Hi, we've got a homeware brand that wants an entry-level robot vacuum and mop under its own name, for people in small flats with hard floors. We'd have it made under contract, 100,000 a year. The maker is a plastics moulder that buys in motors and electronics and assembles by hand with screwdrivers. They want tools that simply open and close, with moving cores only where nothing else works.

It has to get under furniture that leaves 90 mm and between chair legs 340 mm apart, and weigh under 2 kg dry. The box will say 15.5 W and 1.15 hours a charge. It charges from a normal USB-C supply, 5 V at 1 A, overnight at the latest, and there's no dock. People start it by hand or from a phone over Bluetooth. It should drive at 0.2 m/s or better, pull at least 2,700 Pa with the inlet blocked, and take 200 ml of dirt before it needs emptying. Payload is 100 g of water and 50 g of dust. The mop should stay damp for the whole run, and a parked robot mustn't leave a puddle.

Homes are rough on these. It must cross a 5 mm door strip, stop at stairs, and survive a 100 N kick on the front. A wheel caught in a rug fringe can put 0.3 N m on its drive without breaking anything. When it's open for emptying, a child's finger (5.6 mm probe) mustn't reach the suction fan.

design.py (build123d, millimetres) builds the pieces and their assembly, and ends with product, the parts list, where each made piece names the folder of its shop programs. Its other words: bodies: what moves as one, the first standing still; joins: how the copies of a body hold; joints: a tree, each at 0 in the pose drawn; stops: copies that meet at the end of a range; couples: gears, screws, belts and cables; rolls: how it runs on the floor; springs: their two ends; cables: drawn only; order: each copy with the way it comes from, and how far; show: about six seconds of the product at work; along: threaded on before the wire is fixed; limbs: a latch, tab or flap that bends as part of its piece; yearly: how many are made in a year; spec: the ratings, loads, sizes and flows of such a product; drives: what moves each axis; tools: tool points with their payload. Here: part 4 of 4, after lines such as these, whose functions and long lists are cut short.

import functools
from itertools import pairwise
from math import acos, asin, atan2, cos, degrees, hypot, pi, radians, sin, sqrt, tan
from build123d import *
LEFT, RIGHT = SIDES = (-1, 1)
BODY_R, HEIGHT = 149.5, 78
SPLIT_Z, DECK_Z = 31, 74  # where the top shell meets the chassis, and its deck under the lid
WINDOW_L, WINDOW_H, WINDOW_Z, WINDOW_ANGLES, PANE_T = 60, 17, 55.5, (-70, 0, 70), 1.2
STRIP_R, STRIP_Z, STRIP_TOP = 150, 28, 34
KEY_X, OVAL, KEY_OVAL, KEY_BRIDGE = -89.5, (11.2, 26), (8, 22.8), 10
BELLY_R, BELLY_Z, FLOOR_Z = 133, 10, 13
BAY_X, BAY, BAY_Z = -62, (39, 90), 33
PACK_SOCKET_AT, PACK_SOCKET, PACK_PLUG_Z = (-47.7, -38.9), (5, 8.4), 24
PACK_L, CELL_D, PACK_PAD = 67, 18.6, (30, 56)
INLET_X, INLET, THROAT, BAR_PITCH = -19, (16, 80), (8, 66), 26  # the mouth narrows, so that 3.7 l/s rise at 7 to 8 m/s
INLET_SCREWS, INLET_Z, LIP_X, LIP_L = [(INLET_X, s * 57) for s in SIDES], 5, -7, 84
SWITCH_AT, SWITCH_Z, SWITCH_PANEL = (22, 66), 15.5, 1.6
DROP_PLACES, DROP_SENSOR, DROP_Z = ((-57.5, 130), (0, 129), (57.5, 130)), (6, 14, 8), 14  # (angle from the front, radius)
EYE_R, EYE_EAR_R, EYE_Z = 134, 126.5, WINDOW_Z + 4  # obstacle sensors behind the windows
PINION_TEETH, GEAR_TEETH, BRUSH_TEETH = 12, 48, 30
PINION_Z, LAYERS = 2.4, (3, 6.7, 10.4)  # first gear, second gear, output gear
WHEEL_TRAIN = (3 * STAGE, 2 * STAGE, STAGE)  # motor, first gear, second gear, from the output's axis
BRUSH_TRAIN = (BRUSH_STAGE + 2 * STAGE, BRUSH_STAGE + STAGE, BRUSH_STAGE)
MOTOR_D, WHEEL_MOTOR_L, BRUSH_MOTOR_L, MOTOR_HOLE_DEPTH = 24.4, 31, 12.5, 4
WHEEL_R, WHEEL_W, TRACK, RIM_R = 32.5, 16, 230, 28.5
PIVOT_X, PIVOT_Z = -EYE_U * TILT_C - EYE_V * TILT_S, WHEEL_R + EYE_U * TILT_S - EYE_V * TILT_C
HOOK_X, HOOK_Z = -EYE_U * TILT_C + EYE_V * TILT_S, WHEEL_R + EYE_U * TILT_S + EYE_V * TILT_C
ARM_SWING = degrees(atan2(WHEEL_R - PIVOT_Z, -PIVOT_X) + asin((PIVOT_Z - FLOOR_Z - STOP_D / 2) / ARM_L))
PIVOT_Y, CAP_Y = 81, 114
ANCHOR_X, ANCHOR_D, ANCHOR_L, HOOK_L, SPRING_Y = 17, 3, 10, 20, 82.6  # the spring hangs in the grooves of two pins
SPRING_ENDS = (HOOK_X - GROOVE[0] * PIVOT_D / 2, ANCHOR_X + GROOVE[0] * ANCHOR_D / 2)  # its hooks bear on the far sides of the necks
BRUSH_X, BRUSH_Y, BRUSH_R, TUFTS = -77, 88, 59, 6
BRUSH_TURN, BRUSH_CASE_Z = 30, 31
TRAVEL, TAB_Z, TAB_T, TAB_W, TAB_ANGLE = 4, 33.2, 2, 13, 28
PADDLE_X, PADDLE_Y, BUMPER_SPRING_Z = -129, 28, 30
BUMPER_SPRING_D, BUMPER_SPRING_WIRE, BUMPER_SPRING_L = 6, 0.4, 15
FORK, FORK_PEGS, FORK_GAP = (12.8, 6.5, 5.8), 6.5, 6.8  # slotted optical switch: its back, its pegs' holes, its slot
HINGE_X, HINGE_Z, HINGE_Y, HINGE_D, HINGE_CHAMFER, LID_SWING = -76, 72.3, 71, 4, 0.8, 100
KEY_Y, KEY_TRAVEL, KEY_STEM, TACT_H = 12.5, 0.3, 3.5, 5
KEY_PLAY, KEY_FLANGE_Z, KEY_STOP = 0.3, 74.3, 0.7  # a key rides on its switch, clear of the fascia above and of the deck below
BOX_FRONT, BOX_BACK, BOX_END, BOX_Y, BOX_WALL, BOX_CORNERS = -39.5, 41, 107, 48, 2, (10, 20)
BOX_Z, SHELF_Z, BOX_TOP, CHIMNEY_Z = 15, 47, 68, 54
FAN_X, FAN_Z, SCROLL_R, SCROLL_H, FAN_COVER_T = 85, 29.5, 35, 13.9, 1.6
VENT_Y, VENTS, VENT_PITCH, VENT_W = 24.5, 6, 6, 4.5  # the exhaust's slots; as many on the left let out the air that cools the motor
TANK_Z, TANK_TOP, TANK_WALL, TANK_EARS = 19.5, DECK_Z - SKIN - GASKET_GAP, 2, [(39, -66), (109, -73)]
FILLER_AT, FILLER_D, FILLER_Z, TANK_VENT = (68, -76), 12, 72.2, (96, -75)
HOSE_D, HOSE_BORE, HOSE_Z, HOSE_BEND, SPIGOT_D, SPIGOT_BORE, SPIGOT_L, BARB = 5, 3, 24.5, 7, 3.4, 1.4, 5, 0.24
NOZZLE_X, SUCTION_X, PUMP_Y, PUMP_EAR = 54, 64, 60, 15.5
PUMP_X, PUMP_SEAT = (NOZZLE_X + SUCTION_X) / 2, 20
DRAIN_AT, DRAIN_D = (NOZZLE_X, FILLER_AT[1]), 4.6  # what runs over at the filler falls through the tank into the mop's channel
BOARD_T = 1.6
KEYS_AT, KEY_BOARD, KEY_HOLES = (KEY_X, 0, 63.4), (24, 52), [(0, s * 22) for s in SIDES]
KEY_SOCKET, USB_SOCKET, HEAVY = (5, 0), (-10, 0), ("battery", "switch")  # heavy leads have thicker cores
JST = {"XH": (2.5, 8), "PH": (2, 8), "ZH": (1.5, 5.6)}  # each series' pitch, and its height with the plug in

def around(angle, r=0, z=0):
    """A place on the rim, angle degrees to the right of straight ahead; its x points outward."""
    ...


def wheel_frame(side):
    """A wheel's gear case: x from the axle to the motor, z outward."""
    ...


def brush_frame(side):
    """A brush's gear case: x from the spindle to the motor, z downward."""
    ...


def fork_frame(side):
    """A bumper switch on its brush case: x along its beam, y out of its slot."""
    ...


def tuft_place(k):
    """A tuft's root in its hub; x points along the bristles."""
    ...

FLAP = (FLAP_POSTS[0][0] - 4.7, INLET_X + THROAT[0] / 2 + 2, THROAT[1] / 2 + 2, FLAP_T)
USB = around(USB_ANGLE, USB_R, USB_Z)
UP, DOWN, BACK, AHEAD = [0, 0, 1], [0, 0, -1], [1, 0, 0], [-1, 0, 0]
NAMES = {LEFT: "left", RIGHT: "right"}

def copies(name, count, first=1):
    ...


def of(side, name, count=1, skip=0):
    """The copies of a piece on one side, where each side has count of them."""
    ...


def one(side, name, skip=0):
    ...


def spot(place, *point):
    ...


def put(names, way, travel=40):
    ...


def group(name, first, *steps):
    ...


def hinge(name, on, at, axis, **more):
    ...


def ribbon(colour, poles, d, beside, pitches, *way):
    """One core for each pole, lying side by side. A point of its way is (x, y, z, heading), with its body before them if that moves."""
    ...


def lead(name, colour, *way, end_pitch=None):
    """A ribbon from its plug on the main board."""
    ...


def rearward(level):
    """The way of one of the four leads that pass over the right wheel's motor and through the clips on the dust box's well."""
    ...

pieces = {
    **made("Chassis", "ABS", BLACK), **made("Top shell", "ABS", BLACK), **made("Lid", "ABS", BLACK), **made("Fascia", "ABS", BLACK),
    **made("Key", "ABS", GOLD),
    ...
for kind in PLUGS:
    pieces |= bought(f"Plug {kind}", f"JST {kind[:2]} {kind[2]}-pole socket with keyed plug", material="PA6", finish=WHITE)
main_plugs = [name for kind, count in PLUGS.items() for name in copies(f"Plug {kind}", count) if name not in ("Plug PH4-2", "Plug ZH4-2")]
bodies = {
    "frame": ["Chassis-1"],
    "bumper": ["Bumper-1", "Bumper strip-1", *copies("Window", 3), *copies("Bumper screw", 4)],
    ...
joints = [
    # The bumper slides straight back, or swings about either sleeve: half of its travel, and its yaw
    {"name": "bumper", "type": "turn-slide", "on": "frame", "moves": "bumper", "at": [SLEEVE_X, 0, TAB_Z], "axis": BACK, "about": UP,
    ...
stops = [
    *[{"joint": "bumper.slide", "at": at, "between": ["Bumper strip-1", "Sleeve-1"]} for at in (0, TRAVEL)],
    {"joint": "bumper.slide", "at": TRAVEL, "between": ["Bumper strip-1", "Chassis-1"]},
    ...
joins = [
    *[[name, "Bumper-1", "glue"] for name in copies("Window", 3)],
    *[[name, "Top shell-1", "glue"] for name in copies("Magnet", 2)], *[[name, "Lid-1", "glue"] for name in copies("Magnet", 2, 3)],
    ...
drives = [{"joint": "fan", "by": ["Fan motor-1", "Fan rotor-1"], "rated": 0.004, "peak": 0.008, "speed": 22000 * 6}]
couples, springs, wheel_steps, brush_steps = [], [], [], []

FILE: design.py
for s, side in NAMES.items():
    out, inward, housing = [0, s, 0], [0, -s, 0], f"{side.title()} wheel housing-1"
    case, cover, (inner_bush, outer_bush) = one(s, "Gear case"), one(s, "Gear cover"), of(s, "Bush", 2)
    bodies |= {
        f"{side} arm": [case, cover, inner_bush, outer_bush, one(s, "Wheel motor"), one(s, "Pivot pin"), one(s, "Hook pin"), *of(s, "Cover screw", 3),
                        *of(s, "Wheel motor screw", 2), *of(s, "Long gear pin", 2)],
        f"{side} wheel": [one(s, name) for name in ("Wheel", "Tyre", "Axle", "Wheel gear")],
        f"{side} brush": [*[one(s, name) for name in ("Brush gear", "Brush hub", "Brush screw", "Felt washer")], *of(s, "Tuft", TUFTS)],
        f"{side} key": [one(s, "Key"), one(s, "Key plunger")],
    }
    joints += [
        hinge(f"{side} arm", "frame", [PIVOT_X, s * CAP_Y, PIVOT_Z], [0, 1, 0], range=[0, ARM_SWING], lifted=True),
        hinge(f"{side} wheel", f"{side} arm", [0, s * TRACK / 2, WHEEL_R], [0, -1, 0]),
        hinge(f"{side} brush", "frame", [BRUSH_X, s * BRUSH_Y, BELLY_Z], [0, 0, s]),
        {"name": f"{side} key", "type": "slide", "on": "frame", "moves": f"{side} key", "at": [KEY_X, s * KEY_Y, DECK_Z], "axis": DOWN,
         "range": [-KEY_PLAY, KEY_TRAVEL], "holds_by": [one(s, "Key plunger"), one(s, "Key switch")]},
    ]
    stops += [
        {"joint": f"{side} arm", "at": 0, "between": [case, housing]}, {"joint": f"{side} arm", "at": ARM_SWING, "between": [case, "Chassis-1"]},
        {"joint": f"{side} key", "at": -KEY_PLAY, "between": [one(s, "Key"), "Fascia-1"]},
        {"joint": f"{side} key", "at": KEY_TRAVEL, "between": [one(s, "Key plunger"), one(s, "Key switch")]},
    ]
    springs += [
        {"copy": one(s, "Wheel spring"), "from": [f"{side} arm", [SPRING_ENDS[0], s * SPRING_Y, HOOK_Z]],
         "to": ["frame", [SPRING_ENDS[1], s * SPRING_Y, HOOK_Z]]},
        {"copy": one(s, "Bumper spring"), "from": ["bumper", [PADDLE_X, s * PADDLE_Y, BUMPER_SPRING_Z]],
         "to": ["frame", [PADDLE_X + BUMPER_SPRING_L, s * PADDLE_Y, BUMPER_SPRING_Z]]},
    ]
    joins += [
        *[[name, case, "press"] for name in (inner_bush, one(s, "Pivot pin"), one(s, "Hook pin"), *of(s, "Long gear pin", 2))],
        [outer_bush, cover, "press"], [one(s, "Anchor pin"), housing, "press"],
        *[[one(s, name), one(s, "Axle"), "press"] for name in ("Wheel", "Wheel gear")], [one(s, "Tyre"), one(s, "Wheel"), "overmould"],
        *[[name, "Chassis-1", "press"] for name in of(s, "Gear pin", 2)], [one(s, "Bump switch"), one(s, "Brush case"), "snap"],
        *[[name, one(s, "Brush hub"), "press"] for name in of(s, "Tuft", TUFTS)],  # a wire staple anchors each tuft in its hole
    ]

    # Both gear trains: motor, first gear, second gear, output. Wheels 64:1, brushes 40:1, greased
    for unit, skip, on, frame, train, axis, output_teeth, rating in (
            ("wheel", 0, f"{side} arm", wheel_frame(s), WHEEL_TRAIN, [0, -1, 0], GEAR_TEETH, {"rated": 0.11, "peak": 0.3, "speed": 70 * 6}),
            ("brush", 2, "frame", brush_frame(s), BRUSH_TRAIN, [0, 0, s], BRUSH_TEETH, {"rated": 0.03, "peak": 0.08, "speed": 150 * 6})):
        rotor, pinion_copy, gears = one(s, f"{unit.title()} rotor"), one(s, "Pinion", skip), of(s, "Compound gear", 2, 2 * skip)
        chain = [f"{side} {unit} {part}" for part in ("rotor", "first gear", "second gear")] + [f"{side} {unit}"]
        meshing = [pinion_copy, *gears, one(s, f"{unit.title()} gear")]
        bodies |= {chain[0]: [rotor, pinion_copy], chain[1]: gears[:1], chain[2]: gears[1:]}
        joints += [hinge(name, on, spot(frame, u, 0, LAYERS[1]), axis) for name, u in zip(chain, train)]
        couples += [{"follows": chain[k], "drive": chain[k + 1], "ratio": -count / PINION_TEETH, "between": meshing[k:k + 2]}
                    for k, count in ((2, output_teeth), (1, GEAR_TEETH), (0, GEAR_TEETH))]
        joins.append([pinion_copy, rotor, "press"])
        drives.append({"joint": chain[3], "by": [one(s, f"{unit.title()} motor"), rotor], **rating})

    wheel_steps += [
        group(f"{side} axle", one(s, "Axle"), put(one(s, "Wheel gear"), out)),
        group(f"{side} cover", cover, put(outer_bush, inward)),
        group(f"{side} tyred wheel", one(s, "Wheel"), put(one(s, "Tyre"), inward)),
        group(f"{side} module", case, put([inner_bush, one(s, "Pivot pin"), *of(s, "Long gear pin", 2)], out, 50),
              put([one(s, "Wheel motor"), one(s, "Wheel rotor")], inward), put(one(s, "Hook pin"), inward),
              put(of(s, "Wheel motor screw", 2), out), put(one(s, "Pinion"), out), *[put(name, out) for name in of(s, "Compound gear", 2)],
              put(f"@{side} axle", out), put(f"@{side} cover", out), put(of(s, "Cover screw", 3), out), put(f"@{side} tyred wheel", out)),
        group(f"{side} hood", housing, put(one(s, "Anchor pin"), UP)),
        put(f"@{side} module", UP, 70), put(f"@{side} hood", UP, 60), put(of(s, "Housing screw", 3), UP, 60), put(one(s, "Wheel spring"), UP),
    ]
    brush_steps += [
        put([one(s, "Brush gear"), *of(s, "Gear pin", 2)], UP, 50), *[put(name, UP) for name in of(s, "Compound gear", 2, 4)[::-1]],
        group(f"{side} brush drive", one(s, "Brush case"), put([one(s, "Brush motor"), one(s, "Brush rotor")], UP),
              put(of(s, "Brush motor screw", 2), DOWN),
              put(one(s, "Pinion", 2), DOWN), put(one(s, "Bump switch"), UP)),
        put(f"@{side} brush drive", UP, 50), put(of(s, "Brush case screw", 2), UP),
    ]


def heading(place):
    return list(place.x_axis.direction)


order = [
    {"put": ["Chassis-1"]},
    put([*copies("Drop sensor", 3), *copies("Spindle bush", 2), "Inlet gasket-1"], UP, 50), put(copies("Drop screw", 3), UP),

    put(["Master switch-1", "Battery socket-1", "Battery pad-1", *copies("Mop magnet", 2)], DOWN), put(copies("Cable clip", 2), [0, 1, 0], 3),
    group("caster", "Caster fork-1", put("Caster stem-1", DOWN), put("Caster roller-1", DOWN), put("Caster pin-1", [0, 1, 0])),
    put("@caster", DOWN, 50), put("Caster clip-1", AHEAD, 8),
    group("inlet", "Inlet frame-1", put("Scraper lip-1", UP)), put("@inlet", DOWN), put(copies("Inlet screw", 2), DOWN),
    *brush_steps, *wheel_steps,
    group("water", "Tank base-1", put("Tank-1", UP), put(["Filler plug-1", "Filler gasket-1", "Vent patch-1"], UP),
          put("Suction hose-1", [0, 1, 0]), put("Pump-1", [0, 1, 0]), put("Delivery hose-1", [0, -1, 0], 10)),
    put("@water", UP, 70), put(copies("Tank screw", 2) + copies("Pump screw", 2), UP, 60),
    group("charger", "Charger board-1", put("Plug PH4-2", UP)), put("@charger", UP), put(copies("Charger screw", 2), UP),
    group("fan wheel", "Impeller-1", put("Shroud-1", UP)),
    group("blower", "Fan housing-1", put(["Fan motor-1", "Fan rotor-1"], DOWN), put(copies("Fan motor screw", 2), UP), put("@fan wheel", UP),
          put("Fan cover-1", UP),
          put(copies("Fan cover screw", 4) + ["Fan gasket-1"], UP), put("Grommet-1", [0, -1, 0], 15), put("Grommet-2", [0, 1, 0], 15)),
    put("@blower", UP, 60), put(copies("Fan washer", 2), UP), put(copies("Fan screw", 2), UP),
    put(copies("Bumper spring", 2), UP), put("Bumper strip-1", UP, 50), put(copies("Sleeve", 2), UP), put(copies("Sleeve screw", 2), UP),
    group("controller", "Main board-1", put(main_plugs, UP)), put("@controller", UP), put(copies("Main board screw", 4), UP),
    group("box top", "Box cover-1", put("Cover gasket-1", DOWN), put("Box handle-1", UP),
          put("Handle pin-1", [0, -1, 0], 15), put("Handle pin-2", [0, 1, 0], 15)),
    group("bin", "Dust box-1", put(["Inlet flap-1", "Filter gasket-1"], UP), put("Filter-1", UP), put("Filter mesh-1", UP), put("Filter frame-1", UP),
          put("@box top", UP)),
    put("@bin", UP, 70),
    group("flap", "Lid-1", put(copies("Magnet", 2, 3), DOWN)),
    group("keypad", "Key board-1", *[put([one(s, "Key switch"), one(s, "Key plunger")], UP) for s in SIDES], put("Plug ZH4-2", DOWN)),
    group("top", "Top shell-1", put(copies("Magnet", 2), UP),
          {**put("@flap", UP), "turn": {"at": [HINGE_X, 0, HINGE_Z], "axis": [0, -1, 0], "angle": 45}},
          put(copies("Key", 2), UP), put("Fascia-1", UP), put(copies("Fascia screw", 3), DOWN),
          put("@keypad", DOWN), put(copies("Key board screw", 2), DOWN), put(copies("Obstacle sensor", 3), DOWN),
          put(copies("Sensor screw", 3), DOWN)),
    put("@top", UP, 70), put(copies("Shell screw", 6), DOWN, 60),
    group("fender", "Bumper-1", *[put(name, heading(around(angle + 180)), 20) for name, angle in zip(copies("Window", 3), WINDOW_ANGLES)]),
    put("@fender", UP, 60), put(copies("Bumper screw", 4), DOWN),
    put("Battery plug-1", DOWN), put("Battery pack-1", DOWN), put("Hatch-1", DOWN), put(copies("Hatch screw", 2), DOWN),
    group("mop", "Mop plate-1", put(copies("Mop magnet", 2, 3), UP), put(["Hook tape-1", "Mop cloth-1"], DOWN)), put("@mop", DOWN),
]
for s, side in NAMES.items():
    tufts = [put(name, heading(tuft_place(k)), 10) for k, name in enumerate(of(s, "Tuft", TUFTS))]
    order += [group(f"{side} side brush", one(s, "Brush hub"), *tufts, put(one(s, "Felt washer"), UP)), put(f"@{side} side brush", DOWN),
              put(one(s, "Brush screw"), DOWN)]

# Rails:  USB-C 5 V 1 A -> boost charger -> 8.4 V 0.47 A -> "charger" lead -> 1 A fuse -> 3 A fuse -> pack
#         pack 7.4 V, with its protection board -> plug in the bay -> "battery" lead -> 3 A fuse -> "switch" lead, master switch -> motor rail, 2.1 A
#         motor rail -> 2 A fuse -> fan; motor rail -> 1 A fuse -> brushes, pump and regulator
#         regulator -> 3.3 V for controller, Bluetooth and keys; two transistors switch it on to the infrared emitters (80 mA, pulsed, so that
#         daylight is subtracted) and to the encoders and the sensors' pull-ups. Asleep, the robot takes under 1 mA
# Loads:  wheel motors (0.22 A climbing; the shunts hold a stall to 0.55 A, 0.3 N m) on the two bridges of a DRV8833, encoders on inputs: "wheel" leads
#         brush motors (0.15 A each) and pump (0.1 A, pulsed) on low-side transistors: "brush" and "pump" leads
#         fan (1.2 A, or 1.15 A on a climb), with a speed signal to its own driver and a count back: "fan" lead
#         drop and obstacle sensors on analogue inputs: "drop" and "eye" leads; bumper switches and keys on inputs: "bump" and "keys" leads
#         The master switch cuts the motor rail. There are no brakes: the bridges short the wheel motors.
# The leads of eyes and keys hang in loops, so that the top shell lifts 100 mm with them plugged in; those of the wheels have a bow for the arms' drop.
leads = []
for s, side in NAMES.items():
    eye, drop = around(s * WINDOW_ANGLES[2], EYE_R, WINDOW_Z), around(s * DROP_PLACES[2][0], DROP_PLACES[2][1], DROP_Z + DROP_SENSOR[2])
    brush_motor_x, brush_motor_y, _ = spot(brush_frame(s), BRUSH_TRAIN[0], 0)
    out = (0, s, 0)
    leads += [
        lead(f"{side} eye", "purple", (-106, s * 51, 63, out), (-109, s * 74, 62, (0, s, -0.2)), (-111, s * 85, 52, DOWN), (-113, s * 74, 43, (0, -s, 0)),
             (-115, s * 62, 51, UP), (-115.5, s * 72, 58, out), (-96, s * 96, 58, (0.8, s * 0.6, 0)), (*spot(eye, 0, s * 8), (0.94, s * 0.34, 0))),
        lead(f"{side} drop", "orange", (-97, s * 51, 62, out), (-94, s * 88, 50, (0.4, s * 0.7, -0.5)), (*spot(drop, 0, 0), DOWN)),
        lead(f"{side} brush", "green" if s == LEFT else "blue", (-87, s * 48.4, 62, out), (-87.5, s * 53.4, 52, DOWN),
             (-94, s * 66, 43, (-1, s * 0.3, -0.2)),
             (brush_motor_x, brush_motor_y + s * MOTOR_D / 2, BRUSH_CASE_Z + BRUSH_MOTOR_L - 2, (0, -s, 0)), end_pitch=3),
        lead(f"{side} bump", "red", (-79, s * 48.2, 62, out), (-78, s * 53.4, 46, (0.1, s * 0.1, -1)),
             (*spot(fork_frame(s), 0, -FORK[1] / 2 - 3), heading(fork_frame(s) * Rot(0, 0, 90))), end_pitch=2.5),
        lead(f"{side} wheel", "orange" if s == LEFT else "brown", (-68, s * 47.6, 61.5, out), (-69.5, s * 51.8, 51, DOWN),
             (-72.5, s * 45, 41, (-0.2, -s, -0.2)), (-74, s * 36, 39.5, (0, -s, 0)), (-68.3, s * 30, 39, BACK), (-62.6, s * 36, 39, out),
             (f"{side} arm", -59, s * 52, 39.5, (0.2, s, 0))),
    ]
leads += [
    lead("front eye", "purple", (-114, -19, 63, (-1, -0.5, 0)), (-120, -26, 53, DOWN), (-120, -18, 42, (0, 1, 0)), (-120, -3, 42, (0, 1, 0)),
         (-125, 2, 43, AHEAD), (-130, -4, 44, (0, -1, 0)), (-129, -24, 44, (0, -1, 0)), (-130, -30, 50, UP), (-132, -23, WINDOW_Z, (0, 1, 0)),
         (-EYE_R, -8, WINDOW_Z, (0, 1, 0))),
    lead("front drop", "orange", (-114, 16, 63, AHEAD), (-123, 14, 48, (-0.3, -0.3, -1)), (-DROP_PLACES[1][1], 2, DROP_Z + DROP_SENSOR[2], DOWN)),
    lead("battery", "red", (-53.5, -32.5, 65, (0.5, -1, 0)), (-49.3, -38.2, 60.5, (0.6, 0, -1)), (PACK_SOCKET_AT[0] - 0.3, PACK_SOCKET_AT[1], 52, DOWN),
         (*PACK_SOCKET_AT, BAY_Z + 8, DOWN), end_pitch=2),
    # The pack's own lead hangs in a loop, so that the pack comes out of its bay before it is unplugged
    ribbon("red", 3, 1.3, Vector(0, 1, 0), (2, 1.3), (*PACK_SOCKET_AT, PACK_PLUG_Z, DOWN), (-52, -39.5, 15.5, AHEAD), (-56.4, -39.5, 21, UP),
           (-55, -PACK_L / 2, 27.5, (0.2, 1, 0.1))),
    lead("keys", "green", (-61, -15.5, 63, AHEAD), (-68.5, -8, 60, (0, 1, -0.2)), (-65, 30, 58, (0, 1, 0)), (-71, 36, 57, AHEAD),
         (-77, 30, 56, (0, -1, -0.1)), (-80, 6, 51, (-0.5, -1, -0.1)), (*spot(Pos(*KEYS_AT), *KEY_SOCKET, -JST["ZH"][1]), UP), end_pitch=JST["ZH"][0]),
    lead("switch", "red", (-55, 10, 66, (0, 1, 0)), *rearward(3), (SWITCH_AT[0], 60.5, 42, (0, 1, -0.4)),
         (*SWITCH_AT, SWITCH_Z + 17.1, DOWN), end_pitch=7),
    lead("charger", "brown", (-55, 35, 61.5, (0, 1, 0)), *rearward(0), (44, 92, 50, (0.3, 1, 0)),
         (*spot(USB, *USB_SOCKET, BOARD_T + JST["PH"][1]), DOWN), end_pitch=JST["PH"][0]),
    lead("pump", "blue", (-55, 28, 63, (0, 1, 0)), *rearward(1), (52, 84, 44, (0.4, 1, 0)), (PUMP_X, PUMP_Y + 34, HOSE_Z + 8.7, DOWN), end_pitch=2),
    lead("fan", "red", (-55, 19, 64.4, (0, 1, 0)), *rearward(2), (40, 53.5, 24, (1, -0.1, -0.6)), (54, 42, 18, (1, -0.8, 0)),
         (FAN_X - 7, 12.1, 18, (0.5, -0.87, 0))),
]

FLAP_ROOT, FLAP_LIFT = INLET_X - THROAT[0] / 2 - 2, 45  # the air lifts the flap
spin = {"left brush": 1080, "right brush": 1080, "fan": 7200}
product = {
    "name": "Robot vacuum and mop",
    "yearly": 100000,
    "pieces": pieces,
    "bodies": bodies,
    "joins": joins,
    "joints": joints,
    "stops": stops,
    "couples": couples,
    "springs": springs,
    "drives": drives,
    "tools": [{"on": "Tank-1", "at": [*FILLER_AT, (TANK_Z + TANK_TOP) / 2], "payload_kg": 0.1},  # its water
              {"on": "Dust box-1", "at": [BOX_BACK / 2, 0, CHIMNEY_Z], "payload_kg": 0.05}],  # and its dirt
    "limbs": [{"name": "inlet flap", "of": "Inlet flap-1", "box": [[FLAP_ROOT, -BOX_Y, -1], [0, BOX_Y, 2]], "at": [FLAP_ROOT, 0, CHIMNEY_Z + FLAP[3]],
               "axis": [0, -1, 0], "range": [0, FLAP_LIFT]}],
    "cables": [core for cores in leads for core in cores],
    "order": order,
    "rolls": {"along": AHEAD, "wheels": [["left wheel", "Tyre-1"], ["right wheel", "Tyre-2"], ["caster roller", "Caster roller-1"]]},
    "show": [
        {"move": {"left key": KEY_TRAVEL}, "seconds": 0.2},
        {"move": {"left key": 0, "roll": 340, "inlet flap": FLAP_LIFT, **spin}, "seconds": 1.5, "steady": True},
        {"move": {"bumper.slide": TRAVEL}, "seconds": 0.3},
        {"move": {"roll": 60, "bumper.slide": 0, **{name: 2 * angle for name, angle in spin.items()}}, "seconds": 1.3, "steady": True},
        {"move": {"lid": LID_SWING, "inlet flap": 0}, "seconds": 1},
        {"move": {"box handle": 90}, "seconds": 0.5},
        {"move": {"dust box": 60}, "seconds": 1},
    ],
    "spec": {
        "size": [300, 300, 78], "grams": 1735, "volts": 7.4, "watts": 15.5, "run_hours": 1.15,
        "loads": [{"joint": "left wheel", "newton_metres": 0.3},  # a stall
                  {"on": "Bumper-1", "newtons": 100, "way": BACK, "at": [-BODY_R, 0, STRIP_TOP + 4]}],  # a kick
        "flows": [
            {"of": "air", "in": [INLET_X, 0, INLET_Z + 1], "out": [FAN_X + 52, VENT_Y + VENT_PITCH / 2, FAN_Z + SCROLL_H / 2],
             "open": {"inlet flap": FLAP_LIFT}},
            {"of": "water", "in": [*FILLER_AT, TANK_Z + 10], "out": [SUCTION_X, PUMP_Y + 4, HOSE_Z], "bore": 1},  # tank to pump
            {"of": "water", "in": [NOZZLE_X, PUMP_Y + 4, HOSE_Z], "out": [NOZZLE_X, 0, BELLY_Z + 1], "bore": 1},  # pump to mop
            {"of": "water", "in": [*DRAIN_AT, TANK_TOP - 1], "out": [*DRAIN_AT, BELLY_Z + 1], "bore": 4},  # overflow
        ],
    },
}
